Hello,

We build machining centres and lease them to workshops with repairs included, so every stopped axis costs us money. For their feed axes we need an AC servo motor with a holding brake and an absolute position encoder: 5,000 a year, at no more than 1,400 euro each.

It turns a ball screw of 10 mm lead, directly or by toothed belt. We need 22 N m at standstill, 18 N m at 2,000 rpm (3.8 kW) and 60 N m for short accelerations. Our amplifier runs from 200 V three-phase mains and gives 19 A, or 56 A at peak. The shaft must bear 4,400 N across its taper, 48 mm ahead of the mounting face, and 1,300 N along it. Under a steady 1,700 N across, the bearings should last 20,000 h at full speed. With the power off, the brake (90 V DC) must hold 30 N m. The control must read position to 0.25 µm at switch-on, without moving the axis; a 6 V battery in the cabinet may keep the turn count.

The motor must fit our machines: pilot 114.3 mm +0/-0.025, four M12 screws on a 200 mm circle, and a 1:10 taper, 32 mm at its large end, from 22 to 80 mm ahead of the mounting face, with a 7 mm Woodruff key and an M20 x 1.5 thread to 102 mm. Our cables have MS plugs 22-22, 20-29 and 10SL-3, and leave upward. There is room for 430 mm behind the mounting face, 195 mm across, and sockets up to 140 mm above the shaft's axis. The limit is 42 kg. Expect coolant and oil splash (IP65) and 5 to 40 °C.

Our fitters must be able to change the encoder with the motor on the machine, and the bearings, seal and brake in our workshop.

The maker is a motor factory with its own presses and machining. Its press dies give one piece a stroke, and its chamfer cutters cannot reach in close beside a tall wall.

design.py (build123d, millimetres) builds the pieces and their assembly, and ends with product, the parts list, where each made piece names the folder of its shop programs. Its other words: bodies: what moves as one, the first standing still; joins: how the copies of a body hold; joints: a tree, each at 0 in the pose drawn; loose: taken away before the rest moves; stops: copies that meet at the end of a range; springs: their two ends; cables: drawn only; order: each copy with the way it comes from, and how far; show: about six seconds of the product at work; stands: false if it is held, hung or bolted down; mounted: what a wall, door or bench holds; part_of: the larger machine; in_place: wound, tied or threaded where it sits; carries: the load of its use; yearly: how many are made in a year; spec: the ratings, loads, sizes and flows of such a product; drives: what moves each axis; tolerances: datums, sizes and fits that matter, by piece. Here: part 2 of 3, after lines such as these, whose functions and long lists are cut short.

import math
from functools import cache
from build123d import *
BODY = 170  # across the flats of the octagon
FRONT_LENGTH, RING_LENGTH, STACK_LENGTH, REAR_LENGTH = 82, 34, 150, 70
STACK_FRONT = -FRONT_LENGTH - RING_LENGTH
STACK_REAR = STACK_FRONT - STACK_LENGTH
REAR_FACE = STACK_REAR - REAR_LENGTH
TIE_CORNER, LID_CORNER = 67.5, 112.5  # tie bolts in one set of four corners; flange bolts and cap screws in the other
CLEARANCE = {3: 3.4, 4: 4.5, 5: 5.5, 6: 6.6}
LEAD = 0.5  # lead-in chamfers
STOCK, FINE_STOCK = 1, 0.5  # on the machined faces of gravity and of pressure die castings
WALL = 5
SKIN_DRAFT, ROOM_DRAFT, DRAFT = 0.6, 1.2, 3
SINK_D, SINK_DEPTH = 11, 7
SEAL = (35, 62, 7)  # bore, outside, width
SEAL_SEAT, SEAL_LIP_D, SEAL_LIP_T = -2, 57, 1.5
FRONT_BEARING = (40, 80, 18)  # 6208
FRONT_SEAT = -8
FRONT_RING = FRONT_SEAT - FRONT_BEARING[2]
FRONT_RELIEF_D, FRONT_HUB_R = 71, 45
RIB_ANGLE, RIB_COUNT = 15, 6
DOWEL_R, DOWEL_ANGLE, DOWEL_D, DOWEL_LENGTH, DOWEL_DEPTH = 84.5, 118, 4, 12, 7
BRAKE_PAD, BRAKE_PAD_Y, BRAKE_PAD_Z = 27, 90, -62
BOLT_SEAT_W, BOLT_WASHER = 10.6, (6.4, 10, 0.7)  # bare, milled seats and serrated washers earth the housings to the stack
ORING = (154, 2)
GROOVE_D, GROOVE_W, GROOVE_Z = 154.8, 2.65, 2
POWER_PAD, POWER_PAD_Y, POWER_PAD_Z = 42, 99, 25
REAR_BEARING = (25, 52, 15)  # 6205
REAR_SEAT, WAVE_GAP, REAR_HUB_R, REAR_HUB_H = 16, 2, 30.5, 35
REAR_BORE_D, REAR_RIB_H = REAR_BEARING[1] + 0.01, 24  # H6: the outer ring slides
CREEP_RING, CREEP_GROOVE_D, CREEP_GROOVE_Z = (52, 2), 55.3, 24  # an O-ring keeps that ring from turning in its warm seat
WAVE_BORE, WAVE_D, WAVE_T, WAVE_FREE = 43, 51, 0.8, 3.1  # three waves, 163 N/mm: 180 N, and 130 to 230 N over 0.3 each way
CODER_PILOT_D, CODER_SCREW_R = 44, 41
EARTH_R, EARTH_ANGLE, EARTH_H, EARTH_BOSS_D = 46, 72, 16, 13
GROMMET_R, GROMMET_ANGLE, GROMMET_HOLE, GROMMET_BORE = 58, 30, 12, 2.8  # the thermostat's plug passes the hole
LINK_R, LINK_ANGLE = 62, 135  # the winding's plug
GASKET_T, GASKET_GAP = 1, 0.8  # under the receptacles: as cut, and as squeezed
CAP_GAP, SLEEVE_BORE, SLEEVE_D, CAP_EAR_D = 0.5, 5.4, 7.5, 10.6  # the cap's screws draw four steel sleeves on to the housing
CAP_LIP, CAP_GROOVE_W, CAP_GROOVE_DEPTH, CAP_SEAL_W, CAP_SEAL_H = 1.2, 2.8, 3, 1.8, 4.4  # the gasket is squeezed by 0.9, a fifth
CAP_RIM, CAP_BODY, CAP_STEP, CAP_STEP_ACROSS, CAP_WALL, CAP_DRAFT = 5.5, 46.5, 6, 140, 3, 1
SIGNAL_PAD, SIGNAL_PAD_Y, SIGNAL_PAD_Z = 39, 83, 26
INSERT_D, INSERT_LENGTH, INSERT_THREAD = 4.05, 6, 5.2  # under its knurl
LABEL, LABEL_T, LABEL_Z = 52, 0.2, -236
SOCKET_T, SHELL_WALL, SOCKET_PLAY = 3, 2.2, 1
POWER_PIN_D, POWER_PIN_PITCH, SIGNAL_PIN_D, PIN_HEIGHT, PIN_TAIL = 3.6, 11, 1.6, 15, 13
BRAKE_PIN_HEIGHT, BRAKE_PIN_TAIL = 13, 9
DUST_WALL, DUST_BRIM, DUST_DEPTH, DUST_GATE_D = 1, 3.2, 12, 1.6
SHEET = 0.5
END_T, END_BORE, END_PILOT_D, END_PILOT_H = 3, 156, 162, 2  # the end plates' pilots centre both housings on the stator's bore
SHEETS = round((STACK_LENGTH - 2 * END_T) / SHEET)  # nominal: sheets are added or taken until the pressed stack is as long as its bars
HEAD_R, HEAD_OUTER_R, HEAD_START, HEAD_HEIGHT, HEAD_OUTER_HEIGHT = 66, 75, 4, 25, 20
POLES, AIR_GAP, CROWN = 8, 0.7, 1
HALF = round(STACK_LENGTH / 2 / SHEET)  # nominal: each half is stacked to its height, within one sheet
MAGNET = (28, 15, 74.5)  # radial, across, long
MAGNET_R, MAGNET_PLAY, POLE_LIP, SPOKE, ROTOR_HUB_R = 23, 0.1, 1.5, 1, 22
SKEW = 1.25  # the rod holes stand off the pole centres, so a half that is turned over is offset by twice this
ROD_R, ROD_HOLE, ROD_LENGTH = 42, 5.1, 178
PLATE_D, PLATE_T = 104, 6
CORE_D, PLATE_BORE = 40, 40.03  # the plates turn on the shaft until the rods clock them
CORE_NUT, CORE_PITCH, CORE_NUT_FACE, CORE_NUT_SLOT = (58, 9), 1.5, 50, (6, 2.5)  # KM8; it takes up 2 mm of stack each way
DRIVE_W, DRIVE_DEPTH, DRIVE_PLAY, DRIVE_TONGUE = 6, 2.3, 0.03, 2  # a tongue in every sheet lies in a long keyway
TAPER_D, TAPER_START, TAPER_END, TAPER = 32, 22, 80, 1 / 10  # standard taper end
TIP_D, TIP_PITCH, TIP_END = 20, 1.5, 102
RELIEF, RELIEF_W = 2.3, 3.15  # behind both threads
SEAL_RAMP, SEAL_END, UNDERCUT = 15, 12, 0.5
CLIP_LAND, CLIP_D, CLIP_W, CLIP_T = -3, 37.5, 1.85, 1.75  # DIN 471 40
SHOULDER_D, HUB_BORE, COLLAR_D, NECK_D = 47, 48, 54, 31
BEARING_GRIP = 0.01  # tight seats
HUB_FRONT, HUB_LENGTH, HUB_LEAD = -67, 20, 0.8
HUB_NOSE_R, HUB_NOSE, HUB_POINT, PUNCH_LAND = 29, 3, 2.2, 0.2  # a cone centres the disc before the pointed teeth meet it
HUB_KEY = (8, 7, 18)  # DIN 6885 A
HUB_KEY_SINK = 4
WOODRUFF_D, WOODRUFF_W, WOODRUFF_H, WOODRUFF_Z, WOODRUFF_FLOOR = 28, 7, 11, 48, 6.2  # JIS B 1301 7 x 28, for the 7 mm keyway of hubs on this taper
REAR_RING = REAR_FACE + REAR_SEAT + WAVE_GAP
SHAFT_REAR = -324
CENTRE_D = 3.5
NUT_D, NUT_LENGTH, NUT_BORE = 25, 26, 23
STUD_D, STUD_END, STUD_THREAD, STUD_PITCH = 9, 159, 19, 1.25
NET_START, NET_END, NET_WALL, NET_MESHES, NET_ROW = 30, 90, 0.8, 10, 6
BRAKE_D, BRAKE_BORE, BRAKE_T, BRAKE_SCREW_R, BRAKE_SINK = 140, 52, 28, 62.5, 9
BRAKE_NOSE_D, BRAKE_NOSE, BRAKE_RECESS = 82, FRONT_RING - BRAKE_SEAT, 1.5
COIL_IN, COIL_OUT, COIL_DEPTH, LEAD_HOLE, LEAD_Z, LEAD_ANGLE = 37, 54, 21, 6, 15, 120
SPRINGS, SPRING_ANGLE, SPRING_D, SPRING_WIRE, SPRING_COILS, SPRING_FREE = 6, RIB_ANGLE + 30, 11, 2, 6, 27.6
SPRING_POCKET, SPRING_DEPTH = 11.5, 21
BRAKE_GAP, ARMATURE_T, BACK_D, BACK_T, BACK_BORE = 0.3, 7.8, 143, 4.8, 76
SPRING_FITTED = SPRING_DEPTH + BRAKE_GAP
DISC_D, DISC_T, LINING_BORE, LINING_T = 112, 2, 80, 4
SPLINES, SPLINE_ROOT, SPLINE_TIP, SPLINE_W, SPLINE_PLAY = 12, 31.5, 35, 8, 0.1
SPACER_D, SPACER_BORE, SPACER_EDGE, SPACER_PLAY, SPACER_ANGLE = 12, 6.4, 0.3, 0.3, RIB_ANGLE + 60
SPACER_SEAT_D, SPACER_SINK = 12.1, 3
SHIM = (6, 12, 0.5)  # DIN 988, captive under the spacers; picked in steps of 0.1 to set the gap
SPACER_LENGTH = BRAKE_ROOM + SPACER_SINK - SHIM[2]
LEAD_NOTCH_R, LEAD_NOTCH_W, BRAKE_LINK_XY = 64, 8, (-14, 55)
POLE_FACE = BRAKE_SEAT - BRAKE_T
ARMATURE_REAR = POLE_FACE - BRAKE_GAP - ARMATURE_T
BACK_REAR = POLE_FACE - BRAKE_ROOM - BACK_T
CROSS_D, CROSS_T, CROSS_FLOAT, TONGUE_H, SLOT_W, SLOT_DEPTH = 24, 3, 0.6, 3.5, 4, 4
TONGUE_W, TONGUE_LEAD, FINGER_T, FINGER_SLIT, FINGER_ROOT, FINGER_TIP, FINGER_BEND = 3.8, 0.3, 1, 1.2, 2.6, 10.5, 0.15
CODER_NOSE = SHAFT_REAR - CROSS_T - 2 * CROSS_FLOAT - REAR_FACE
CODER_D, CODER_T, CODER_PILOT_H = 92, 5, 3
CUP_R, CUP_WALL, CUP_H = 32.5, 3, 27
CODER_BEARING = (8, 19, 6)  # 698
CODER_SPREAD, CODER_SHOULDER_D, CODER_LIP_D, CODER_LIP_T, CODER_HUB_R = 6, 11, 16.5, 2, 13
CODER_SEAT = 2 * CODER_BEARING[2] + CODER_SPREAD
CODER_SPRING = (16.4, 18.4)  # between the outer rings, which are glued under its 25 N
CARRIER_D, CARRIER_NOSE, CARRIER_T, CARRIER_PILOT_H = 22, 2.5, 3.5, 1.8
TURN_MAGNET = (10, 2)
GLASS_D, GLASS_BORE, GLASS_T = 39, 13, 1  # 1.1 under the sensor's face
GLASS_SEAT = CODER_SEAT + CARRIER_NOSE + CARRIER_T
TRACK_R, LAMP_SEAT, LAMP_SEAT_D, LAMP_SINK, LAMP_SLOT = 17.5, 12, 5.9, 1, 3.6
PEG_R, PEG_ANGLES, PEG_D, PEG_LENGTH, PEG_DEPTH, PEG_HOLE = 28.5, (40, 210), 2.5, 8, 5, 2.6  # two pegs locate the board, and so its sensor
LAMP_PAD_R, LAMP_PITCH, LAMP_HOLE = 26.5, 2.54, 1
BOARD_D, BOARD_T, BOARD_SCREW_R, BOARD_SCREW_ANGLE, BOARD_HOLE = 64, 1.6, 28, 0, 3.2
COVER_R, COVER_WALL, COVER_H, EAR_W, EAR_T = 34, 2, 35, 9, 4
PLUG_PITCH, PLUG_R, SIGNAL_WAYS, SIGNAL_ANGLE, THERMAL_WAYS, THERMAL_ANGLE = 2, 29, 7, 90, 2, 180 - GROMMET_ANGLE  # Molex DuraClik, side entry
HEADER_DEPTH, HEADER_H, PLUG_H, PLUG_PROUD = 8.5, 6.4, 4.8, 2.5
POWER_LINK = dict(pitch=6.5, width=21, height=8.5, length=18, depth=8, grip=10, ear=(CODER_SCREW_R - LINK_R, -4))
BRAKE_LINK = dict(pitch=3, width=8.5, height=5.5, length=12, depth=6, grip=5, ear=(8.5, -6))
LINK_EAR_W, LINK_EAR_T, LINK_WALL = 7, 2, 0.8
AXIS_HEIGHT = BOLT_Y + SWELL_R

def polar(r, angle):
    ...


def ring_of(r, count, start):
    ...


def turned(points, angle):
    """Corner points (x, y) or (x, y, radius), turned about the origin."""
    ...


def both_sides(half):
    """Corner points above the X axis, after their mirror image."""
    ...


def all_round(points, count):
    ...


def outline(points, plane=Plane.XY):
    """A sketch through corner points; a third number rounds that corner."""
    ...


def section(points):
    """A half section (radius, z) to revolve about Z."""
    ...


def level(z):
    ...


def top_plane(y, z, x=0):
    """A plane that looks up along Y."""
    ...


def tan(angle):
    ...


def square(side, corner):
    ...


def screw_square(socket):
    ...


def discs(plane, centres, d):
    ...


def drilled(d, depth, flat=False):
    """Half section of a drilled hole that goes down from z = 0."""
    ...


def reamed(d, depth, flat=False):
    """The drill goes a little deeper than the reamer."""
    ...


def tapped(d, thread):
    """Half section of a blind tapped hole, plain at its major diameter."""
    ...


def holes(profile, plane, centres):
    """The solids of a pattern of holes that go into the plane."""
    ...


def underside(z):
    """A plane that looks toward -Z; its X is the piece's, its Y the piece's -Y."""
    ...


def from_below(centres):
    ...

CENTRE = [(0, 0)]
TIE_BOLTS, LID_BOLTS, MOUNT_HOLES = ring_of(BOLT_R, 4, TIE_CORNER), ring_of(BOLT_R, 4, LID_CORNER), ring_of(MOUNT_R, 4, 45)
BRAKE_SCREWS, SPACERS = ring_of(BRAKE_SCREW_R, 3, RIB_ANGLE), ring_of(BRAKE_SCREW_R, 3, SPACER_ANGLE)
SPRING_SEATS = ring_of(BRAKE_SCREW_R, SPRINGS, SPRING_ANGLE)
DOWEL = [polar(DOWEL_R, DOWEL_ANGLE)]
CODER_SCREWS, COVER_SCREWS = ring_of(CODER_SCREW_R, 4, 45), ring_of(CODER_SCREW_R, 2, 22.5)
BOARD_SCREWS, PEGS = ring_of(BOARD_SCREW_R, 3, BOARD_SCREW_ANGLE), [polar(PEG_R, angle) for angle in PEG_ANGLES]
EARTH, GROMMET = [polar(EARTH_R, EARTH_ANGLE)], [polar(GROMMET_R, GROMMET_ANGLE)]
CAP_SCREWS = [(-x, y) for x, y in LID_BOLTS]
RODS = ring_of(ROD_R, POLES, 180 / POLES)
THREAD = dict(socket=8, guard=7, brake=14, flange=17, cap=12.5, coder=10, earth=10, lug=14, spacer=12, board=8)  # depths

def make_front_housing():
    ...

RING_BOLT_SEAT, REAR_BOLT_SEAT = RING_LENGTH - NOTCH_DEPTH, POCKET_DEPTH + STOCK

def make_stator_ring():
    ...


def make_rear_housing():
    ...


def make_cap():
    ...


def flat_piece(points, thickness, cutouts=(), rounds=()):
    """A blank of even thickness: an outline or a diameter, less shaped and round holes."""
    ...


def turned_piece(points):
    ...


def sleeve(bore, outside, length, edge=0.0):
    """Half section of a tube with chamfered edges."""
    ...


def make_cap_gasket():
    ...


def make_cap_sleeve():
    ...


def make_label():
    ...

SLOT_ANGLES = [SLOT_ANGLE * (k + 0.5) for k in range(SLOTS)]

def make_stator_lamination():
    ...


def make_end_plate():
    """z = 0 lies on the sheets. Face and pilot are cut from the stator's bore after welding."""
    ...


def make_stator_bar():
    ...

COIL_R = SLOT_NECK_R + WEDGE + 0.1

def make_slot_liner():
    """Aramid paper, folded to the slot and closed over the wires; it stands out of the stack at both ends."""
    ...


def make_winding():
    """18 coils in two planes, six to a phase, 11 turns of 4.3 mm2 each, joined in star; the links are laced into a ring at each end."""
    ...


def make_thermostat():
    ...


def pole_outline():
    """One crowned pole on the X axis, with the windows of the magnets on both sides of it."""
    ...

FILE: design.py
ROTOR_OUTLINE = all_round(turned(pole_outline(), 180 / POLES + SKEW), POLES)
ROTOR_BORE = CORE_D + 0.06


def keyed_bore():
    """The round bore in quarter arcs, with the tongue on the X axis."""
    r, half = ROTOR_BORE / 2, (DRIVE_W - DRIVE_PLAY) / 2
    root, tip = math.degrees(math.asin(half / r)), CORE_D / 2 - DRIVE_TONGUE
    step = (360 - 2 * root) / 4
    arcs = [(*polar(r / math.cos(math.radians(step / 2)), root + step * (k + 0.5)), r - 0.001) for k in range(4)]
    return [polar(r, -root), (tip, -half, 0.3), (tip, half, 0.3), polar(r, root), *arcs]


def make_rotor_lamination():
    return flat_piece(ROTOR_OUTLINE, SHEET, [keyed_bore()], [(RODS, ROD_HOLE)])


def make_magnet():
    with BuildPart() as part:
        Box(*MAGNET, align=(Align.MIN, Align.CENTER, Align.MIN))
    return part.part


def make_rotor_plate():
    with BuildPart() as part:
        extrude(discs(Plane.XY, CENTRE, PLATE_D), PLATE_T)
        Hole(PLATE_BORE / 2)
        chamfer(part.faces().sort_by(Axis.Z)[-1].inner_wires().edges(), LEAD)
        with Locations(RODS):
            Hole(ROD_HOLE / 2)
    return part.part


def make_core_nut():
    """z = 0 is the face that bears."""
    (d, width), (slot, depth) = CORE_NUT, CORE_NUT_SLOT
    with BuildPart() as part:
        revolve(section([(CORE_D / 2, 0), (CORE_NUT_FACE / 2, 0), (d / 2, (d - CORE_NUT_FACE) / 2 * tan(30)), (d / 2, width), (CORE_D / 2, width)]), Axis.Z)
        with PolarLocations(d / 2, 4):
            Box(2 * depth, slot, 2 * width, mode=Mode.SUBTRACT)
    return part.part


# The shaft from its tip to its rear end: (diameter, z) or (diameter, z, corner radius)
ROTOR_SEAT, HUB_REAR = STACK_FRONT + PLATE_T, HUB_FRONT - HUB_LENGTH
CORE_NUT_SEAT = STACK_REAR - PLATE_T
CORE_END = CORE_NUT_SEAT - CORE_NUT[1] - 4
TAPER_SMALL = TAPER_D - (TAPER_END - TAPER_START) * TAPER
FRONT_JOURNAL, REAR_JOURNAL, HUB_JOURNAL = FRONT_BEARING[0] + BEARING_GRIP, REAR_BEARING[0] + BEARING_GRIP, HUB_BORE + 0.03
SHAFT_FRONT_SIDE = [(TIP_D - 2.4, TIP_END), (TIP_D, TIP_END - 1.2), (TIP_D, TAPER_END), (TAPER_SMALL, TAPER_END), (TAPER_D, TAPER_START), (TAPER_D, SEAL_RAMP), (SEAL[0], SEAL_END),
                    (SEAL[0], CLIP_LAND), (FRONT_JOURNAL - 1, CLIP_LAND), (FRONT_JOURNAL, CLIP_LAND - LEAD), (FRONT_JOURNAL, FRONT_RING), (SHOULDER_D - 1, FRONT_RING),
                    (SHOULDER_D, FRONT_RING - LEAD), (SHOULDER_D, HUB_FRONT + 3), (HUB_JOURNAL, HUB_FRONT + 1), (HUB_JOURNAL, HUB_REAR), (COLLAR_D - 1, HUB_REAR), (COLLAR_D, HUB_REAR - LEAD)]
SHAFT_REAR_SIDE = [(COLLAR_D, ROTOR_SEAT + LEAD), (COLLAR_D - 1, ROTOR_SEAT), (CORE_D, ROTOR_SEAT), (CORE_D, CORE_END + 1.2), (CORE_D - 2.4, CORE_END), (NECK_D, CORE_END, 2),
                   (NECK_D, REAR_RING + REAR_BEARING[2] + LEAD), (NECK_D - 1, REAR_RING + REAR_BEARING[2]), (REAR_JOURNAL, REAR_RING + REAR_BEARING[2]), (REAR_JOURNAL, REAR_RING - LEAD),
                   (CROSS_D, REAR_RING - 1.5), (CROSS_D, SHAFT_REAR + LEAD), (CROSS_D - 1, SHAFT_REAR)]
# The circlip's groove, and a run-out of the same width for the wheel at each ground shoulder: (diameter, z of the rear flank)
FRONT_GROOVES = [(SEAL[0] - UNDERCUT, CLIP_LAND), (CLIP_D, FRONT_SEAT), (FRONT_BEARING[0] - UNDERCUT, FRONT_RING), (HUB_BORE - UNDERCUT, HUB_REAR)]
REAR_GROOVES = [(REAR_BEARING[0] - UNDERCUT, REAR_RING + REAR_BEARING[2] - CLIP_W), (CORE_D - UNDERCUT, ROTOR_SEAT - CLIP_W)]
TIP_RELIEF, CORE_RELIEF = (TIP_D - RELIEF, TAPER_END), (CORE_D - RELIEF, CORE_NUT_SEAT)
CENTRE_DEPTH = CENTRE_D / 2 / tan(30)
HUB_KEY_Z, HUB_KEY_FLOOR = HUB_FRONT - HUB_LENGTH / 2, HUB_BORE / 2 - HUB_KEY_SINK
WOODRUFF_CENTRE, WOODRUFF_SEAT_W = WOODRUFF_FLOOR + WOODRUFF_D / 2, WOODRUFF_W - 0.02  # P9 seat


def make_shaft():
    with BuildPart() as part:
        revolve(section([(0, TIP_END - CENTRE_DEPTH), (CENTRE_D / 2, TIP_END), *[(d / 2, *rest) for d, *rest in SHAFT_FRONT_SIDE + SHAFT_REAR_SIDE], (0, SHAFT_REAR)]), Axis.Z)
        for d, z, width in [(*TIP_RELIEF, RELIEF_W), (*CORE_RELIEF, RELIEF_W)] + [(d, z, CLIP_W) for d, z in FRONT_GROOVES + REAR_GROOVES]:
            revolve(section([(d / 2, z), (COLLAR_D, z), (COLLAR_D, z + width), (d / 2, z + width)]), Axis.Z, mode=Mode.SUBTRACT)
        # seat of the brake hub's key
        with BuildSketch(Plane.YZ.offset(HUB_KEY_FLOOR)):
            with Locations((0, HUB_KEY_Z)):
                SlotOverall(HUB_KEY[2], HUB_KEY[0], rotation=90)
        extrude(amount=HUB_KEY[1], mode=Mode.SUBTRACT)
        # keyway of the rotor sheets, open to the rear
        with BuildSketch(Plane.YZ.offset(CORE_D / 2 - DRIVE_DEPTH)):
            SlotCenterPoint((0, (STACK_FRONT + CORE_END) / 2), (0, STACK_FRONT), DRIVE_W)
        extrude(amount=DRIVE_W, mode=Mode.SUBTRACT)
        # Woodruff seat under the taper, and the slot that drives the encoder
        extrude(discs(Plane.YZ, [(-WOODRUFF_CENTRE, WOODRUFF_Z)], WOODRUFF_D), WOODRUFF_SEAT_W / 2, both=True, mode=Mode.SUBTRACT)
        with Locations((0, 0, SHAFT_REAR)):
            Box(SLOT_W, 2 * CROSS_D, 2 * SLOT_DEPTH, mode=Mode.SUBTRACT)
    return part.part


def make_woodruff_key():
    with BuildPart() as part:
        extrude(discs(Plane.YZ, CENTRE, WOODRUFF_D), WOODRUFF_W / 2, both=True)
        split(bisect_by=Plane.ZX.offset(WOODRUFF_D / 2 - WOODRUFF_H))
    return part.part


def make_hub_key():
    with BuildPart() as part:
        with BuildSketch(Plane.YZ):
            SlotOverall(HUB_KEY[2], HUB_KEY[0], rotation=90)
        extrude(amount=HUB_KEY[1])
    return part.part


STUD_TIP = STUD_END - TAPER_END
STUD_SIDE = [(STUD_D - 2, STUD_TIP), (STUD_D, STUD_TIP - 1), (STUD_D, NUT_LENGTH, 0.8), (NUT_D - 1, NUT_LENGTH), (NUT_D, NUT_LENGTH - LEAD), (NUT_D, LEAD), (NUT_D - 1, 0)]
NUT_RELIEF_D, NUT_RELIEF_W = 20.4, 4.15


def make_shaft_stud():
    inside = [(TIP_D / 2 + LEAD, 0), (TIP_D / 2, LEAD), (TIP_D / 2, NUT_BORE - NUT_RELIEF_W), (NUT_RELIEF_D / 2, NUT_BORE - NUT_RELIEF_W), (NUT_RELIEF_D / 2, NUT_BORE), (0, NUT_BORE)]
    return turned_piece([(0, STUD_TIP), *[(d / 2, *rest) for d, *rest in STUD_SIDE], *inside])


def make_shaft_net():
    """The mesh sleeve that guards the taper; the key stretches it."""
    def hull(z, more):
        r = max(TAPER_D - (z - TAPER_START) * TAPER, NUT_D + 0.4) / 2 + more
        drop = 2.2 + 2.2 * (NET_END - z) / (NET_END - NET_START)
        with BuildSketch(level(z)) as sketch:
            with Locations((0, -drop / 2)):
                SlotCenterToCenter(drop, 2 * r, rotation=90)
        return sketch.sketch
    with BuildPart() as part:
        loft([hull(NET_START, 0.1 + NET_WALL), hull(NET_END, 0.1 + NET_WALL)])
        loft([hull(NET_START, 0.1), hull(NET_END, 0.1)], mode=Mode.SUBTRACT)
        meshes = []
        for row in range((NET_END - NET_START) // NET_ROW + 1):
            z = NET_START + row * NET_ROW
            diamond = lambda r: outline([(0, z - NET_ROW + 1.3), (0.235 * r, z), (0, z + NET_ROW - 1.3), (-0.235 * r, z)], Plane.YZ.offset(r))
            mesh = loft([diamond(8), diamond(24)], mode=Mode.PRIVATE)
            meshes += [Pos(0, -1.5) * Rot(0, 0, (k + row / 2 + 0.25) * 360 / NET_MESHES) * mesh for k in range(NET_MESHES)]
        add(meshes, mode=Mode.SUBTRACT)
    return part.part


# ================================================================ bearings and seals
def ring_split(size):
    return size[0] + 0.32 * (size[1] - size[0])


def ball_row(size, play=0.0):
    with BuildPart() as part:
        with Locations((0, 0, size[2] / 2)):
            Torus((size[0] + size[1]) / 4, 0.15 * (size[1] - size[0]) + play)
    return part.part


def make_inner_ring(size):
    a, b, edge = size[0] / 2, ring_split(size) / 2, 0.6 if size[0] > 20 else 0.3
    with BuildPart() as part:
        revolve(section([(a + edge, 0), (b, 0), (b, size[2]), (a + edge, size[2]), (a, size[2] - edge), (a, edge)]), Axis.Z)
        add(ball_row(size, 0.04), mode=Mode.SUBTRACT)
    return part.part


def make_outer_ring(size):
    """With the row of balls and both seals."""
    a, b, land, edge = ring_split(size) / 2 + 0.3, size[1] / 2, 0.12 * (size[1] - size[0]), 0.6 if size[0] > 20 else 0.3
    with BuildPart() as part:
        revolve(section([(a, edge), (b - land, edge), (b - land, 0), (b - edge, 0), (b, edge), (b, size[2] - edge), (b - edge, size[2]), (b - land, size[2]),
                         (b - land, size[2] - edge), (a, size[2] - edge)]), Axis.Z)
        add(ball_row(size))
    return part.part


def make_shaft_seal():
    """Its lip and its open side face outward, against the machine's oil."""
    a, b, w = SEAL[0] / 2, SEAL[1] / 2, SEAL[2]
    return turned_piece([(b + 0.1, w), (b + 0.1, 0), (a + 1, 0), (a + 1, 3), (a - 0.2, w - 2), (a + 1, w - 0.8), (a + 3, w - 0.8), (a + 3, 2), (b - 2.5, 2), (b - 2.5, w)])


def make_o_ring(size):
    with BuildPart() as part:
        Torus((size[0] + size[1]) / 2, size[1] / 2)
    return part.part


def make_circlip():
    with BuildPart() as part:
        with BuildSketch():
            with Locations((0, -0.9)):
                Circle(CLIP_D / 2 + 3.5)
            with Locations((4, CLIP_D / 2 + 3), (-4, CLIP_D / 2 + 3)):
                Circle(3)
                Circle(1.25, mode=Mode.SUBTRACT)
            Circle(CLIP_D / 2, mode=Mode.SUBTRACT)
            Rectangle(3, CLIP_D, align=(Align.CENTER, Align.MIN), mode=Mode.SUBTRACT)
        extrude(amount=CLIP_T)
    return part.part


def make_wave_washer():
    """Three waves, drawn 0.2 higher than their gap."""
    rise = WAVE_GAP + 0.2 - WAVE_T
    rims = [Edge.make_spline([(*polar(r, a), rise * (1 + math.cos(math.radians(3 * a))) / 2) for a in range(0, 360, 15)], periodic=True) for r in (WAVE_BORE / 2, WAVE_D / 2)]
    with BuildPart() as part:
        add(Solid.extrude(Face.make_surface_from_curves(*rims), (0, 0, WAVE_T)))
    return part.part


# ================================================================ brake
BRAKE_BODY_D, NOSE_TOP = BRAKE_D - 0.04, BRAKE_T + BRAKE_NOSE
LEAD_WAY = Rot(0, 0, LEAD_ANGLE - 90)


def make_brake_body():
    """z = 0 is the pole face; the back is at z = BRAKE_T, and the nose beyond it is the keeper of the front bearing."""
    with BuildPart() as part:
        revolve(section(sleeve(BRAKE_BORE, BRAKE_BODY_D, BRAKE_T, LEAD)), Axis.Z)
        revolve(section([(BRAKE_BORE / 2, BRAKE_T - 1), (BRAKE_NOSE_D / 2 + 1, BRAKE_T), (BRAKE_NOSE_D / 2, BRAKE_T, 0.8), (BRAKE_NOSE_D / 2, NOSE_TOP - LEAD), (BRAKE_NOSE_D / 2 - LEAD, NOSE_TOP),
                         (FRONT_RELIEF_D / 2, NOSE_TOP), (FRONT_RELIEF_D / 2, NOSE_TOP - BRAKE_RECESS, 0.8), (BRAKE_BORE / 2 + LEAD, NOSE_TOP - BRAKE_RECESS),
                         (BRAKE_BORE / 2, NOSE_TOP - BRAKE_RECESS - LEAD)]), Axis.Z)
        revolve(section(sleeve(2 * COIL_IN, 2 * COIL_OUT, COIL_DEPTH)), Axis.Z, mode=Mode.SUBTRACT)
        add(holes(drilled(SPRING_POCKET, SPRING_DEPTH, flat=True), underside(0), from_below(SPRING_SEATS)), mode=Mode.SUBTRACT)
        add(holes(drilled(SPACER_SEAT_D, SPACER_SINK, flat=True), underside(0), from_below(SPACERS)), mode=Mode.SUBTRACT)
        add(holes(tapped(6, THREAD["spacer"]), underside(SPACER_SINK), from_below(SPACERS)), mode=Mode.SUBTRACT)
        with Locations(underside(0)):
            with Locations(from_below(BRAKE_SCREWS)):
                CounterBoreHole(CLEARANCE[6] / 2, SINK_D / 2, BRAKE_SINK)
        extrude(discs(Plane(LEAD_WAY * top_plane(BRAKE_D / 2, LEAD_Z).location), CENTRE, LEAD_HOLE), COIL_OUT - 2 - BRAKE_D / 2, mode=Mode.SUBTRACT)
    return part.part


def make_brake_coil():
    return turned_piece(sleeve(2 * COIL_IN + 0.2, 2 * COIL_OUT - 0.2, COIL_DEPTH - 1, 1))


def make_lead_bush():
    return turned_piece(sleeve(LEAD_HOLE - 2, LEAD_HOLE + 0.08, BRAKE_D / 2 - COIL_OUT))


def make_brake_spring():
    return turned_piece(sleeve(SPRING_D - 2 * SPRING_WIRE, SPRING_D, SPRING_FITTED))


def rim_notch(floor, width, angle):
    return turned(both_sides([(floor, width / 2, width / 2 - 0.15), (BACK_D / 2 + 3, width / 2)]), angle)


# Both plates are notched over the mounting screws, so the brake is closed, gapped and tested before it is fitted.
NOTCH_FLOOR, NOTCH_WIDTH = BRAKE_SCREW_R - (SPACER_D + SPACER_PLAY) / 2, SPACER_D + SPACER_PLAY
SCREW_NOTCHES, SPACER_NOTCHES = [[rim_notch(NOTCH_FLOOR, NOTCH_WIDTH, start + 120 * k) for k in range(3)] for start in (RIB_ANGLE, SPACER_ANGLE)]
ARMATURE_NOTCHES = SCREW_NOTCHES + SPACER_NOTCHES
LEAD_NOTCHES = [rim_notch(LEAD_NOTCH_R, LEAD_NOTCH_W, angle) for angle in (90, LEAD_ANGLE)]
BRAKE_LINK_SCREW = [(BRAKE_LINK_XY[0] + BRAKE_LINK["ear"][1], BRAKE_LINK_XY[1] + BRAKE_LINK["ear"][0])]


def make_armature():
    return flat_piece(BRAKE_D, ARMATURE_T, ARMATURE_NOTCHES, [(CENTRE, BRAKE_BORE)])


def make_back_plate():
    return flat_piece(BACK_D, BACK_T, SCREW_NOTCHES + LEAD_NOTCHES, [(CENTRE, BACK_BORE), (SPACERS, CLEARANCE[6]), (BRAKE_LINK_SCREW, 3)])


def make_brake_spacer():
    with BuildPart() as part:
        Cylinder(SPACER_D / 2, SPACER_LENGTH, align=(Align.CENTER, Align.CENTER, Align.MIN))
        chamfer(part.edges().filter_by(GeomType.CIRCLE), SPACER_EDGE)
        Hole(SPACER_BORE / 2)
    return part.part


def make_shim():
    return turned_piece(sleeve(SHIM[0] + 0.1, SHIM[1], SHIM[2]))


def spline_outline(play=0.0):
    half, root, tip = SPLINE_W / 2 + play, SPLINE_ROOT + 2 * play, SPLINE_TIP + 2 * play
    return all_round(both_sides([(tip, half, 0.8 + play), (math.sqrt(root**2 - half**2), half, 0.8)]), SPLINES)


HUB_KEYWAY = both_sides([(HUB_KEY_FLOOR + HUB_KEY[1] + 0.3, HUB_KEY[0] / 2 + 0.01), (HUB_KEY_FLOOR, HUB_KEY[0] / 2 + 0.01)])


def make_brake_hub(bore=HUB_BORE):
    foot, half = HUB_LENGTH - HUB_NOSE, SPLINE_W / 2 - PUNCH_LAND
    with BuildPart() as part:
        extrude(outline(spline_outline()), foot)
        # the nose that centres the disc, and a roof on each tooth that turns it into line
        revolve(section([(0, foot), (SPLINE_ROOT - 0.5, foot), (HUB_NOSE_R, HUB_LENGTH), (0, HUB_LENGTH)]), Axis.Z)
        roof = [(-half, foot), (half, foot), (half - HUB_POINT, foot + HUB_POINT), (HUB_POINT - half, foot + HUB_POINT)]
        for k in range(SPLINES):
            extrude(outline(roof, Plane.YZ.rotated((0, 0, 360 * k / SPLINES)).offset(SPLINE_TIP - 0.7)), HUB_BORE / 2 + 2 - SPLINE_TIP)
        revolve(section([(0, 0), (HUB_BORE / 2 + HUB_LEAD, 0), (bore / 2, HUB_LEAD + (HUB_BORE - bore) / 2), (bore / 2, HUB_LENGTH), (0, HUB_LENGTH)]), Axis.Z, mode=Mode.SUBTRACT)
        extrude(outline(HUB_KEYWAY), HUB_LENGTH, mode=Mode.SUBTRACT)
    return part.part


def make_brake_disc():
    return flat_piece(DISC_D, DISC_T, [spline_outline(SPLINE_PLAY)])


def make_brake_lining():
    """z = 0 is bonded to the disc."""
    draft = LINING_T * tan(CAP_DRAFT)
    return turned_piece([(LINING_BORE / 2, 0), (DISC_D / 2, 0), (DISC_D / 2 - draft, LINING_T), (LINING_BORE / 2 + draft, LINING_T)])


# ================================================================ encoder
def tongue_outline():
    """One flank is solid; on the other a spring finger at each end has a pad, drawn as far into the slot's flank as it is bent."""
    solid, end = SLOT_W / 2, CROSS_D / 2 - 0.5
    back = solid - TONGUE_W
    inside, pad = back + FINGER_T, -SLOT_W / 2 - FINGER_BEND
    half = [(solid, end, 0.5), (inside + FINGER_SLIT, end, 0.3), (inside + FINGER_SLIT, FINGER_ROOT, 0.55), (inside, FINGER_ROOT, 0.55), (inside, end, 0.3), (back, end),
            (pad, FINGER_TIP + 0.3), (pad, FINGER_TIP - 0.3), (back, FINGER_TIP - 1.5)]
    return half + [(x, -y, *rest) for x, y, *rest in reversed(half)]


def make_coupling_cross():
    """Oldham coupling: a tongue on each side, square to the other. Two fingers of 7 N hold each against one flank of its slot up to 140 N mm, ten times what the encoder takes."""
    with BuildPart() as part:
        for way, angle in ((1, 0), (-1, 90)):
            extrude(outline(turned(tongue_outline(), angle), level(-way * CROSS_T / 2)), way * (CROSS_T + TONGUE_H))
            # a lead-in on both flanks
            flank, tip = SLOT_W / 2, way * (CROSS_T / 2 + TONGUE_H)
            for side in (1, -1):
                wedge = [(side * (flank - TONGUE_LEAD), tip), (side * (flank + TONGUE_LEAD), tip), (side * (flank + TONGUE_LEAD), tip - way * 4 * TONGUE_LEAD)]
                extrude(outline(wedge, Plane.XZ.rotated((0, 0, angle))), CROSS_D / 2, both=True, mode=Mode.SUBTRACT)
    return part.part


CODER_SPIGOT_D, CODER_BORE_D = CODER_PILOT_D - 0.03, CODER_BEARING[1] + 0.02


@cache
def coder_blank():
    """The encoder housing as cast; z = 0 is its seat, and z runs rearward."""
    front, top, hub = -CODER_PILOT_H - FINE_STOCK, CUP_H + FINE_STOCK, CODER_SEAT + CODER_LIP_T
    spigot, bore = CODER_SPIGOT_D / 2 + FINE_STOCK, CODER_BORE_D / 2 - FINE_STOCK
    with BuildPart() as part:
        revolve(section([(bore, -FINE_STOCK), (spigot - 3.8, -FINE_STOCK, 0.8), (spigot - 3.5, front), (spigot, front), (spigot + 0.15, -FINE_STOCK),
                         (CODER_D / 2, -FINE_STOCK), (CODER_D / 2 - 0.2, CODER_T, 0.8), (CUP_R + 0.4, CODER_T, 0.8), (CUP_R, top), (CUP_R - CUP_WALL, top), (CUP_R - CUP_WALL - 0.8, CUP_WALL, 1),
                         (CODER_HUB_R + 0.7, CUP_WALL, 1), (CODER_HUB_R, hub, 0.8), (CODER_LIP_D / 2 - 0.1, hub), (CODER_LIP_D / 2, CODER_SEAT - FINE_STOCK), (bore - 0.7, CODER_SEAT - FINE_STOCK)]), Axis.Z)
        extrude(discs(level(2), BOARD_SCREWS, 8), top - 2, taper=1.5)
        extrude(discs(level(2), PEGS, 6.5), top - 2, taper=1.5)
        # two ribs carry the lamp, and its leads pass between them
        for side in (1, -1):
            rib = [(r, side * y) for r, y in ((CODER_HUB_R - 2, LAMP_SLOT / 2 - 0.5), (TRACK_R + 4.5, LAMP_SLOT / 2 - 0.5), (TRACK_R + 4.5, 5), (CODER_HUB_R - 2, 5))]
            extrude(outline(turned(rib, 180), level(2)), LAMP_SEAT + LAMP_SINK - 2, taper=DRAFT)
    return part.part


def make_encoder_housing():
    r, bore = CODER_SPIGOT_D / 2, CODER_BORE_D / 2
    with BuildPart() as part:
        add(coder_blank())
        revolve(section([(0, -9), (CODER_D, -9), (CODER_D, 0), (r, 0, 0.4), (r, LEAD - CODER_PILOT_H), (r - LEAD, -CODER_PILOT_H), (bore + 2 * LEAD, -CODER_PILOT_H), (bore + 2 * LEAD, -FINE_STOCK - LEAD), (bore, LEAD - FINE_STOCK),
                         (bore, CODER_SEAT), (0, CODER_SEAT)]), Axis.Z, mode=Mode.SUBTRACT)
        split(bisect_by=level(CUP_H), keep=Keep.BOTTOM)
        with Locations(CODER_SCREWS):
            Hole(CLEARANCE[4] / 2)
        with Locations(COVER_SCREWS):
            Hole(3 / 2)
        add(holes(tapped(3, THREAD["board"]), level(CUP_H), BOARD_SCREWS), mode=Mode.SUBTRACT)
        add(holes(reamed(PEG_D - 0.02, PEG_DEPTH), level(CUP_H), PEGS), mode=Mode.SUBTRACT)
        extrude(discs(level(LAMP_SEAT), [(-TRACK_R, 0)], LAMP_SEAT_D), LAMP_SINK, mode=Mode.SUBTRACT)
    return part.part


CODER_JOURNAL, CODER_END = CODER_BEARING[0] + BEARING_GRIP / 2, GLASS_SEAT - 0.5
CODER_SHAFT_SIDE = [(CODER_JOURNAL - 1, CODER_END), (CODER_JOURNAL, CODER_END - LEAD), (CODER_JOURNAL, 0, 0.2), (CODER_SHOULDER_D, 0), (CODER_SHOULDER_D, -1.5, 0.2), (CROSS_D - 1, -1.5),
                    (CROSS_D, -1.5 - LEAD), (CROSS_D, -CODER_NOSE)]


def make_encoder_shaft():
    with BuildPart() as part:
        revolve(section([(0, CODER_END), *[(d / 2, *rest) for d, *rest in CODER_SHAFT_SIDE], (0, -CODER_NOSE)]), Axis.Z)
        with Locations((0, 0, -CODER_NOSE)):
            Box(2 * CROSS_D, SLOT_W, 2 * SLOT_DEPTH, mode=Mode.SUBTRACT)
    return part.part


CODER_SPACER_BORE = CODER_BEARING[0] + 0.1


def make_encoder_spacer():
    return turned_piece(sleeve(CODER_SPACER_BORE, CODER_SHOULDER_D, CODER_SPREAD))


def make_encoder_spring():
    return turned_piece(sleeve(*CODER_SPRING, CODER_SPREAD))


# The disc has play on its pilot: it is pushed true to 0.003 on the running spindle, under a microscope, before its glue is cured.
CARRIER_BORE, CARRIER_PILOT_D, CARRIER_LENGTH = CODER_BEARING[0] - 0.02, GLASS_BORE - 0.2, CARRIER_NOSE + CARRIER_T + CARRIER_PILOT_H
MAGNET_SEAT_D, MAGNET_SEAT = TURN_MAGNET[0] + 0.1, CARRIER_LENGTH - TURN_MAGNET[1]


def make_disc_carrier():
    a, seat = CARRIER_BORE / 2, CARRIER_NOSE + CARRIER_T
    return turned_piece([(a + 0.3, 0), (CODER_SHOULDER_D / 2, 0), (CODER_SHOULDER_D / 2, CARRIER_NOSE), (CARRIER_D / 2, CARRIER_NOSE), (CARRIER_D / 2, seat), (CARRIER_PILOT_D / 2, seat),
                         (CARRIER_PILOT_D / 2, CARRIER_LENGTH), (MAGNET_SEAT_D / 2, CARRIER_LENGTH), (MAGNET_SEAT_D / 2, MAGNET_SEAT), (a, MAGNET_SEAT), (a, 0.3)])


def make_code_disc():
    return turned_piece(sleeve(GLASS_BORE, GLASS_D, GLASS_T))


def make_turn_magnet():
    return flat_piece(*TURN_MAGNET)


def make_lamp():
    with BuildPart() as part:
        revolve(section([(0, 0), (2.9, 0), (2.9, 1), (2.5, 1), (2.5, 8.6, 2.4), (0, 8.6)]), Axis.Z)
        with Locations((LAMP_PITCH / 2, 0, -2), (-LAMP_PITCH / 2, 0, -2)):
            Box(0.5, 0.5, 4)
    return part.part


def make_encoder_board():
    return flat_piece(BOARD_D, BOARD_T, rounds=[(BOARD_SCREWS, BOARD_HOLE), (PEGS, PEG_HOLE), ([(-LAMP_PAD_R, side * LAMP_PITCH / 2) for side in (1, -1)], LAMP_HOLE)])


def plug_width(ways):
    return (ways - 1) * PLUG_PITCH + 3.8

def make_header(ways):
    """A side-entry socket; its mouth looks along +Y, at y = 0."""
    with BuildPart() as part:
        Box(plug_width(ways) + 2.2, HEADER_DEPTH, HEADER_H, align=(Align.CENTER, Align.MAX, Align.MIN))
        with Locations((0, 0, HEADER_H / 2)):
            Box(plug_width(ways), 2 * 5, PLUG_H, mode=Mode.SUBTRACT)
            Box(2, 2 * 5, HEADER_H, align=(Align.CENTER, Align.CENTER, Align.MIN), mode=Mode.SUBTRACT)
    return part.part


def make_plug(ways):
    with BuildPart() as part:
        with Locations((0, -5, HEADER_H / 2)):
            Box(plug_width(ways) + 0.02, 5 + PLUG_PROUD, PLUG_H + 0.02, align=(Align.CENTER, Align.MIN, Align.CENTER))
            Box(1.8, 5 + PLUG_PROUD, HEADER_H / 2, align=(Align.CENTER, Align.MIN, Align.MIN))
    return part.part


COVER_WINDOWS = [(SIGNAL_ANGLE, plug_width(SIGNAL_WAYS) + 3), (THERMAL_ANGLE, plug_width(THERMAL_WAYS) + 3)]
WINDOW_TOP = CUP_H - CODER_T + BOARD_T + HEADER_H + 0.5


def cover_blank():
    """z = 0 stands on the encoder's flange."""
    with BuildPart() as part:
        extrude(discs(Plane.XY, CENTRE, 2 * (COVER_R + COVER_WALL)), COVER_H, taper=CAP_DRAFT)
        fillet(part.faces().sort_by(Axis.Z)[-1].edges(), 3)
        for x, y in COVER_SCREWS:
            ear = both_sides([(CODER_SCREW_R + EAR_W / 2, EAR_W / 2, EAR_W / 2 - 0.2), (COVER_R - 1, EAR_W / 2)])
            extrude(outline(turned(ear, math.degrees(math.atan2(y, x)))), EAR_T, taper=CAP_DRAFT)
    return part.part


def cover_room():
    """The hollow, the ear holes, and a window open to the rim for each plug."""
    with BuildPart() as part:
        extrude(discs(level(-1), CENTRE, 2 * COVER_R), COVER_H - COVER_WALL + 1, taper=CAP_DRAFT)
        fillet(part.faces().sort_by(Axis.Z)[-1].edges(), 1)
        for angle, width in COVER_WINDOWS:
            extrude(outline(turned(both_sides([(COVER_R + COVER_WALL + 3, width / 2 + 1.6), (COVER_R - 8, width / 2 + 1.6)]), angle), level(-1)), WINDOW_TOP + 1, taper=DRAFT)
        extrude(discs(level(-1), COVER_SCREWS, CLEARANCE[3] + 0.2), EAR_T + 1, taper=CAP_DRAFT)
    return part.part


def make_encoder_cover():
    with BuildPart() as part:
        add(cover_blank())
        add(cover_room(), mode=Mode.SUBTRACT)
    return part.part


# ================================================================ receptacles and standard parts
POWER_PINS = [p[:2] for p in square(POWER_PIN_PITCH, 0)]
SIGNAL_PINS = ring_of(10, 11, 90) + ring_of(5.2, 5, 270) + CENTRE
BRAKE_PINS = ring_of(2.7, 3, 90)


def make_receptacle(socket, pins, pin_d):
    """Shell with its insert and key; z = 0 is the underside of the flange."""
    top, mouth = SOCKET_T + socket["height"], socket["shell"] / 2 - SHELL_WALL
    with BuildPart() as part:
        extrude(outline(square(socket["flange"], 3.5)), SOCKET_T)
        extrude(discs(Plane.XY, CENTRE, socket["rear"]), -socket["tail"])
        revolve(section([(0, 1), (socket["shell"] / 2, 1), (socket["shell"] / 2, top - LEAD), (socket["shell"] / 2 - LEAD, top), (mouth, top), (mouth, SOCKET_T + 1), (0, SOCKET_T + 1)]), Axis.Z)
        with Locations((0, mouth, SOCKET_T)):
            Box(1.6, 2.4, socket["height"] - 1.5, align=(Align.CENTER, Align.CENTER, Align.MIN))
        with Locations(screw_square(socket)):
            Hole(3.2 / 2)
        with Locations(pins):
            Hole(pin_d / 2 - 0.01)
    return part.part


def link_nose(link, grip=0.0):
    """The section of a plug's nose at y = 0; a cut corner keys it."""
    x, low, high = link["width"] / 2 - LINK_WALL + grip, LINK_WALL - grip, link["height"] - LINK_WALL + grip
    return outline([(-x, low), (x, low), (x, high - 1.5), (x - 1.5, high), (-x, high)], Plane.XZ)


def make_link_socket(link):
    """It lies on z = 0; its mouth looks along +Y, at y = 0."""
    x, y = link["ear"]
    with BuildPart() as part:
        Box(link["width"], link["length"], link["height"], align=(Align.CENTER, Align.MAX, Align.MIN))
        ear = both_sides([(0, LINK_EAR_W / 2), (x + math.copysign(LINK_EAR_W / 2, x), LINK_EAR_W / 2, LINK_EAR_W / 2 - 0.1)])
        extrude(outline(ear, Plane((0, y, 0))), LINK_EAR_T)
        extrude(link_nose(link), link["depth"], mode=Mode.SUBTRACT)
        with Locations((x, y)):
            Hole(CLEARANCE[3] / 2)
    return part.part


def make_link_plug(link):
    with BuildPart() as part:
        extrude(link_nose(link, 0.01), link["depth"])
        with Locations((0, 0, link["height"] / 2)):
            Box(link["width"], link["grip"], link["height"] - 0.6, align=(Align.CENTER, Align.MIN, Align.CENTER))
    return part.part


def make_contact(d, height, tail):
    return turned_piece([(0, -tail), (d / 2, -tail), (d / 2, height, d / 2 - 0.1), (0, height)])


def make_receptacle_gasket(socket):
    return flat_piece(square(socket["flange"], 3.5), GASKET_T, rounds=[(CENTRE, socket["rear"] + 0.2), (screw_square(socket), 3.4)])


def make_dust_cap(socket):
    """z = 0 lies on the mouth of the shell."""
    r, brim = socket["shell"] / 2, socket["shell"] / 2 + DUST_BRIM
    return turned_piece([(0, 0), (r, 0), (r, -DUST_DEPTH + 2), (r + 0.3, -DUST_DEPTH + 2), (r + 0.3, -DUST_DEPTH), (r + DUST_WALL, -DUST_DEPTH), (r + DUST_WALL, 0), (brim, 0), (brim, DUST_WALL + 0.4, 0.5),
                         (brim - 1.6, DUST_WALL + 0.4), (brim - 2.4, DUST_WALL), (DUST_GATE_D / 2, DUST_WALL), (0, DUST_WALL - 0.4)])


SOCKET_HEADS = {3: (5.5, 3, 2.5), 4: (7, 4, 3), 5: (8.5, 5, 4), 6: (10, 6, 5)}  # ISO 4762: head, height, key
BUTTON_HEADS = {6: (10.5, 3.3, 4)}  # ISO 7380
PAN_HEADS = {3: (5.6, 2.4), 4: (8, 3.1)}  # ISO 7045


def shank(d, length):
    return [(0, -length), (0.4 * d, -length), (d / 2, 0.1 * d - length), (d / 2, 0)]


def make_socket_screw(d, length, heads=SOCKET_HEADS):
    head, height, key = heads[d]
    crown = [(head / 2, 0.9 * height), (0.45 * head, height)] if heads is SOCKET_HEADS else [(head / 2, 0.15 * height), (0.38 * head, 0.7 * height, d / 2), (0.64 * key, height)]
    with BuildPart() as part:
        revolve(section([*shank(d, length), (head / 2, 0), *crown, (0, height)]), Axis.Z)
        with BuildSketch(level(height)):
            RegularPolygon(key / 2, 6, major_radius=False)
        extrude(amount=-0.55 * height, mode=Mode.SUBTRACT)
    return part.part


def make_pan_screw(d, length):
    head, height = PAN_HEADS[d]
    with BuildPart() as part:
        revolve(section([*shank(d, length), (head / 2, 0), (head / 2, height, 0.55 * height), (0, height)]), Axis.Z)
        with BuildSketch(level(height)):
            Rectangle(0.52 * head, 0.22 * d)
            Rectangle(0.22 * d, 0.52 * head)
        extrude(amount=-0.55 * height, mode=Mode.SUBTRACT)
    return part.part


def make_lock_nut():
    with BuildPart() as part:
        with BuildSketch():
            RegularPolygon(4, 6, major_radius=False)
        extrude(amount=4.7)
        revolve(section([(0, 4.7), (3.75, 4.7), (3.2, 6.2), (0, 6.2)]), Axis.Z)
        Hole(2.5)
    return part.part


def make_rod():
    return turned_piece([*shank(5, ROD_LENGTH), (0, 0)])


def make_dowel(d, length):
    r, edge = d / 2, d / 10
    return turned_piece([(0, 0), (r - edge, 0), (r, edge), (r, length - edge), (r - edge, length), (0, length)])


def make_insert():
    """Closed at its inner end, so that it seals its hole."""
    return turned_piece([(1.5, 0), (INSERT_D / 2, 0), (INSERT_D / 2, -INSERT_LENGTH), (0, -INSERT_LENGTH), (0, -INSERT_THREAD), (1.5, -INSERT_THREAD)])


def make_grommet():
    r, bore = GROMMET_HOLE / 2, GROMMET_BORE / 2
    return turned_piece([(bore, -1.5), (r + 1.5, -1.5), (r + 1.5, 0), (r, 0), (r, WALL), (r + 0.5, WALL), (r - 0.5, WALL + 2.5), (bore, WALL + 2.5)])


EARTH_LUG_T, EARTH_LUG_REACH, SPRING_WASHER, TOOTH_WASHER = 0.8, 16, (4.3, 9, 0.5), (4.3, 8, 0.5)


def make_washer(size):
    """Waves and teeth are drawn flat."""
    return turned_piece(sleeve(*size))


def make_earth_lug():
    with BuildPart() as part:
        extrude(outline(both_sides([(-4.5, 4.5, 4.4), (4, 4.5, 3), (8, 2.5), (EARTH_LUG_REACH, 2.5)])), EARTH_LUG_T)
        Hole(4.3 / 2)
        extrude(discs(Plane.YZ.offset(9), [(0, 2.8)], 5.4), EARTH_LUG_REACH - 9)
    return part.part


# ================================================================ places
MOTOR = Location((0, 0, AXIS_HEIGHT)) * Plane.YZ.location
REARWARD, TURNED_OVER = Rot(0, 180, 0), Rot(180, 0, 0)


def at(z, xy=(0, 0), angle=0):
    return MOTOR * Pos(*xy, z) * Rot(0, 0, angle)


def point(place, x=0.0, y=0.0, z=0.0):
    return [round(v, 3) for v in (place * Pos(x, y, z)).position]


def names(piece, count, first=1):
    return [f"{piece}-{k}" for k in range(first, first + count)]


REAR = at(REAR_FACE)
CODER = REAR * REARWARD
CAP = at(REAR_FACE - CAP_GAP) * REARWARD
BOARD_TOP = CODER * Pos(0, 0, CUP_H + BOARD_T)
SIGNAL_HEADER, THERMAL_HEADER = [BOARD_TOP * Rot(0, 0, angle - 90) * Pos(0, PLUG_R) for angle in (SIGNAL_ANGLE, THERMAL_ANGLE)]
LAMP = CODER * Pos(-TRACK_R, 0, LAMP_SEAT)
THERMOSTAT = at(STACK_REAR - HEAD_HEIGHT, polar((COIL_R + HEAD_R) / 2, GROMMET_ANGLE), GROMMET_ANGLE) * REARWARD
EARTH_LUG = at(REAR_FACE + EARTH_H + TOOTH_WASHER[2], EARTH[0], 100)
POWER_LINK_SEAT = at(REAR_FACE + REAR_RIB_H, angle=LINK_ANGLE) * Pos(LINK_R, -POWER_LINK["ear"][1])
BRAKE_LINK_SEAT = at(BACK_REAR, BRAKE_LINK_XY, -90) * REARWARD
LEAD_EXIT = at(POLE_FACE) * LEAD_WAY
END_PLATES = [at(STACK_FRONT - END_T), at(STACK_REAR + END_T, angle=2 * TIE_CORNER) * TURNED_OVER]
POWER_SEAT = REAR * top_plane(POWER_PAD_Y + GASKET_GAP, POWER_PAD_Z).location
SIGNAL_SEAT = CAP * top_plane(SIGNAL_PAD_Y + GASKET_GAP, SIGNAL_PAD_Z).location
BRAKE_SOCKET_SEAT = MOTOR * top_plane(BRAKE_PAD_Y + GASKET_GAP, BRAKE_PAD_Z).location
SQUEEZED = Pos(0, 0, -(GASKET_T + GASKET_GAP) / 2)
STACK_MIDDLE = STACK_REAR + STACK_LENGTH / 2

if __name__ == "__main__":
    stator_sheet, rotor_sheet, bar, liner, magnet = make_stator_lamination(), make_rotor_lamination(), make_stator_bar(), make_slot_liner(), make_magnet()
    plate, rod, nut, spring, spacer, lining = make_rotor_plate(), make_rod(), make_lock_nut(), make_brake_spring(), make_brake_spacer(), make_brake_lining()
    small_inner, small_outer, insert = make_inner_ring(CODER_BEARING), make_outer_ring(CODER_BEARING), make_insert()
    shim, end_plate, cap_sleeve, bolt_washer = make_shim(), make_end_plate(), make_cap_sleeve(), make_washer(BOLT_WASHER)
    peg = make_dowel(PEG_D, PEG_LENGTH)
    power_pin, signal_pin = make_contact(POWER_PIN_D, SOCKET_T + PIN_HEIGHT, PIN_TAIL), make_contact(SIGNAL_PIN_D, SOCKET_T + PIN_HEIGHT, PIN_TAIL)
    brake_pin = make_contact(SIGNAL_PIN_D, SOCKET_T + BRAKE_PIN_HEIGHT, BRAKE_PIN_TAIL)
    flange_bolt, ring_bolt, rear_bolt, brake_screw = [make_socket_screw(6, length) for length in (90, 40, 60, 30)]
    cap_screw, coder_screw = make_socket_screw(5, 16), make_socket_screw(4, 12)
    spacer_screw = make_socket_screw(6, 35, BUTTON_HEADS)
    socket_screw, small_screw = make_pan_screw(3, 10), make_pan_screw(3, 8)
    assembly = Compound(children=[
        at(0) * make_front_housing(),  # Front housing-1
        at(STACK_FRONT) * make_stator_ring(),  # Stator ring-1
        REAR * make_rear_housing(),  # Rear housing-1
        CAP * make_cap(),  # Cap-1
        CAP * Pos(0, 0, (CAP_GROOVE_DEPTH - CAP_GAP - CAP_SEAL_H) / 2) * make_cap_gasket(),  # Cap gasket-1
        *[CAP * Pos(*xy, -CAP_GAP) * cap_sleeve for xy in CAP_SCREWS],  # Cap sleeve
        MOTOR * top_plane(BODY / 2, LABEL_Z).location * make_label(),  # Rating label-1
        *[at(STACK_REAR + END_T + k * SHEET) * stator_sheet for k in range(SHEETS)],  # Stator lamination
        *[place * end_plate for place in END_PLATES],  # End plate
        *[at(STACK_REAR, xy) * bar for xy in TIE_BOLTS],  # Stator bar
        *[at(STACK_REAR, angle=angle) * liner for angle in SLOT_ANGLES],  # Slot liner
        at(STACK_REAR) * make_winding(),  # Winding-1
        THERMOSTAT * make_thermostat(),  # Thermostat-1
        *[at(-SINK_DEPTH, xy) * flange_bolt for xy in LID_BOLTS],  # Flange bolt
        *[at(STACK_FRONT + RING_BOLT_SEAT + BOLT_WASHER[2], xy) * ring_bolt for xy in TIE_BOLTS],  # Ring bolt
        *[at(REAR_FACE + REAR_BOLT_SEAT - BOLT_WASHER[2], xy) * REARWARD * rear_bolt for xy in TIE_BOLTS],  # Rear bolt
        *[at(z, xy) * bolt_washer for z in (STACK_FRONT + RING_BOLT_SEAT, REAR_FACE + REAR_BOLT_SEAT - BOLT_WASHER[2]) for xy in TIE_BOLTS],  # Serrated washer
        *[CAP * Pos(*xy, CAP_RIM) * cap_screw for xy in CAP_SCREWS],  # Cap screw
        at(-FRONT_LENGTH - DOWEL_LENGTH / 2, DOWEL[0]) * make_dowel(DOWEL_D, DOWEL_LENGTH),  # Dowel-1
        at(-FRONT_LENGTH + GROOVE_Z + GROOVE_W / 2) * make_o_ring(ORING),  # O-ring-1
        at(REAR_FACE + CREEP_GROOVE_Z + GROOVE_W / 2) * make_o_ring(CREEP_RING),  # Bearing O-ring-1
        at(0) * make_shaft(),  # Shaft-1
        *[at(STACK_FRONT - (k + 1) * SHEET) * rotor_sheet for k in range(HALF)],  # Rotor lamination
        *[at(STACK_MIDDLE - k * SHEET) * TURNED_OVER * rotor_sheet for k in range(HALF)],  # Rotor lamination
        *[at(STACK_MIDDLE + MAGNET_PLAY, angle=360 * k / POLES + SKEW) * Pos(MAGNET_R, 0) * magnet for k in range(POLES)],  # Magnet
        *[at(STACK_REAR + MAGNET_PLAY, angle=360 * k / POLES - SKEW) * Pos(MAGNET_R, 0) * magnet for k in range(POLES)],  # Magnet
        at(STACK_FRONT) * plate,  # Rotor plate-1
        at(STACK_REAR - PLATE_T) * plate,  # Rotor plate-2
        *[at(STACK_MIDDLE + ROD_LENGTH / 2, xy) * rod for xy in RODS],  # Rotor rod
        *[at(ROTOR_SEAT, xy) * nut for xy in RODS],  # Rod nut
        *[at(STACK_REAR - PLATE_T, xy) * REARWARD * nut for xy in RODS],  # Rod nut
        at(WOODRUFF_Z, (0, -WOODRUFF_CENTRE)) * make_woodruff_key(),  # Woodruff key-1
        at(TAPER_END) * make_shaft_stud(),  # Shaft stud-1
        at(0) * make_shaft_net(),  # Shaft net-1
        at(FRONT_RING) * make_inner_ring(FRONT_BEARING),  # Front bearing inner-1
        at(FRONT_RING) * make_outer_ring(FRONT_BEARING),  # Front bearing outer-1
        at(REAR_RING) * make_inner_ring(REAR_BEARING),  # Rear bearing inner-1
        at(REAR_RING) * make_outer_ring(REAR_BEARING),  # Rear bearing outer-1
        at(REAR_FACE + REAR_SEAT - 0.1) * make_wave_washer(),  # Wave washer-1
        at(FRONT_SEAT) * make_circlip(),  # Circlip-1
        at(CORE_NUT_SEAT) * REARWARD * make_core_nut(),  # Rotor nut-1
        at(SEAL_SEAT) * make_shaft_seal(),  # Shaft seal-1
        at(POLE_FACE) * make_brake_body(),  # Brake body-1
        at(POLE_FACE + 1) * make_brake_coil(),  # Brake coil-1
        LEAD_EXIT * top_plane(COIL_OUT, LEAD_Z).location * make_lead_bush(),  # Lead bush-1
        *[at(POLE_FACE + BRAKE_SINK, xy) * REARWARD * brake_screw for xy in BRAKE_SCREWS],  # Brake screw
        *[at(POLE_FACE - BRAKE_GAP, xy) * spring for xy in SPRING_SEATS],  # Brake spring
        at(ARMATURE_REAR) * make_armature(),  # Armature-1
        at(ARMATURE_REAR - LINING_T) * lining,  # Brake lining-1
        at(ARMATURE_REAR - LINING_T - DISC_T) * make_brake_disc(),  # Brake disc-1
        at(BACK_REAR + BACK_T + LINING_T) * REARWARD * lining,  # Brake lining-2
        at(BACK_REAR) * make_back_plate(),  # Back plate-1
        *[at(BACK_REAR + BACK_T, xy) * spacer for xy in SPACERS],  # Brake spacer
        *[at(POLE_FACE + SPACER_SINK - SHIM[2], xy) * shim for xy in SPACERS],  # Shim
        *[at(BACK_REAR, xy) * REARWARD * spacer_screw for xy in SPACERS],  # Spacer screw
        BRAKE_LINK_SEAT * make_link_socket(BRAKE_LINK),  # Coil socket-1
        BRAKE_LINK_SEAT * make_link_plug(BRAKE_LINK),  # Coil plug-1
        BRAKE_LINK_SEAT * Pos(*BRAKE_LINK["ear"], LINK_EAR_T) * make_pan_screw(3, 6),  # Coil socket screw-1
        at(HUB_REAR) * make_brake_hub(),  # Brake hub-1
        at(HUB_KEY_Z, (HUB_KEY_FLOOR, 0)) * make_hub_key(),  # Hub key-1
        at(SHAFT_REAR - CROSS_FLOAT - CROSS_T / 2) * make_coupling_cross(),  # Coupling cross-1
        CODER * make_encoder_housing(),  # Encoder housing-1
        CODER * make_encoder_shaft(),  # Encoder shaft-1
        *[CODER * Pos(0, 0, z) * small_inner for z in (0, CODER_SEAT - CODER_BEARING[2])],  # Encoder bearing inner
        *[CODER * Pos(0, 0, z) * small_outer for z in (0, CODER_SEAT - CODER_BEARING[2])],  # Encoder bearing outer
        CODER * Pos(0, 0, CODER_BEARING[2]) * make_encoder_spacer(),  # Encoder spacer-1
        CODER * Pos(0, 0, CODER_BEARING[2]) * make_encoder_spring(),  # Encoder spring-1
        CODER * Pos(0, 0, CODER_SEAT) * make_disc_carrier(),  # Disc carrier-1
        CODER * Pos(0, 0, GLASS_SEAT) * make_code_disc(),  # Code disc-1
        LAMP * make_lamp(),  # Encoder lamp-1
        CODER * Pos(0, 0, CODER_SEAT + MAGNET_SEAT) * make_turn_magnet(),  # Turn magnet-1
        *[CODER * Pos(*xy, CUP_H - PEG_DEPTH) * peg for xy in PEGS],  # Board peg
        CODER * Pos(0, 0, CUP_H) * make_encoder_board(),  # Encoder board-1
        SIGNAL_HEADER * make_header(SIGNAL_WAYS),  # Signal header-1
        SIGNAL_HEADER * make_plug(SIGNAL_WAYS),  # Signal plug-1
        THERMAL_HEADER * make_header(THERMAL_WAYS),  # Thermostat header-1
        THERMAL_HEADER * make_plug(THERMAL_WAYS),  # Thermostat plug-1
        CODER * Pos(0, 0, CODER_T) * make_encoder_cover(),  # Encoder cover-1
        *[BOARD_TOP * Pos(*xy) * small_screw for xy in BOARD_SCREWS],  # Small screw
        *[CODER * Pos(*xy, CODER_T + EAR_T) * small_screw for xy in COVER_SCREWS],  # Small screw
        *[CODER * Pos(*xy, CODER_T) * coder_screw for xy in CODER_SCREWS],  # Encoder screw
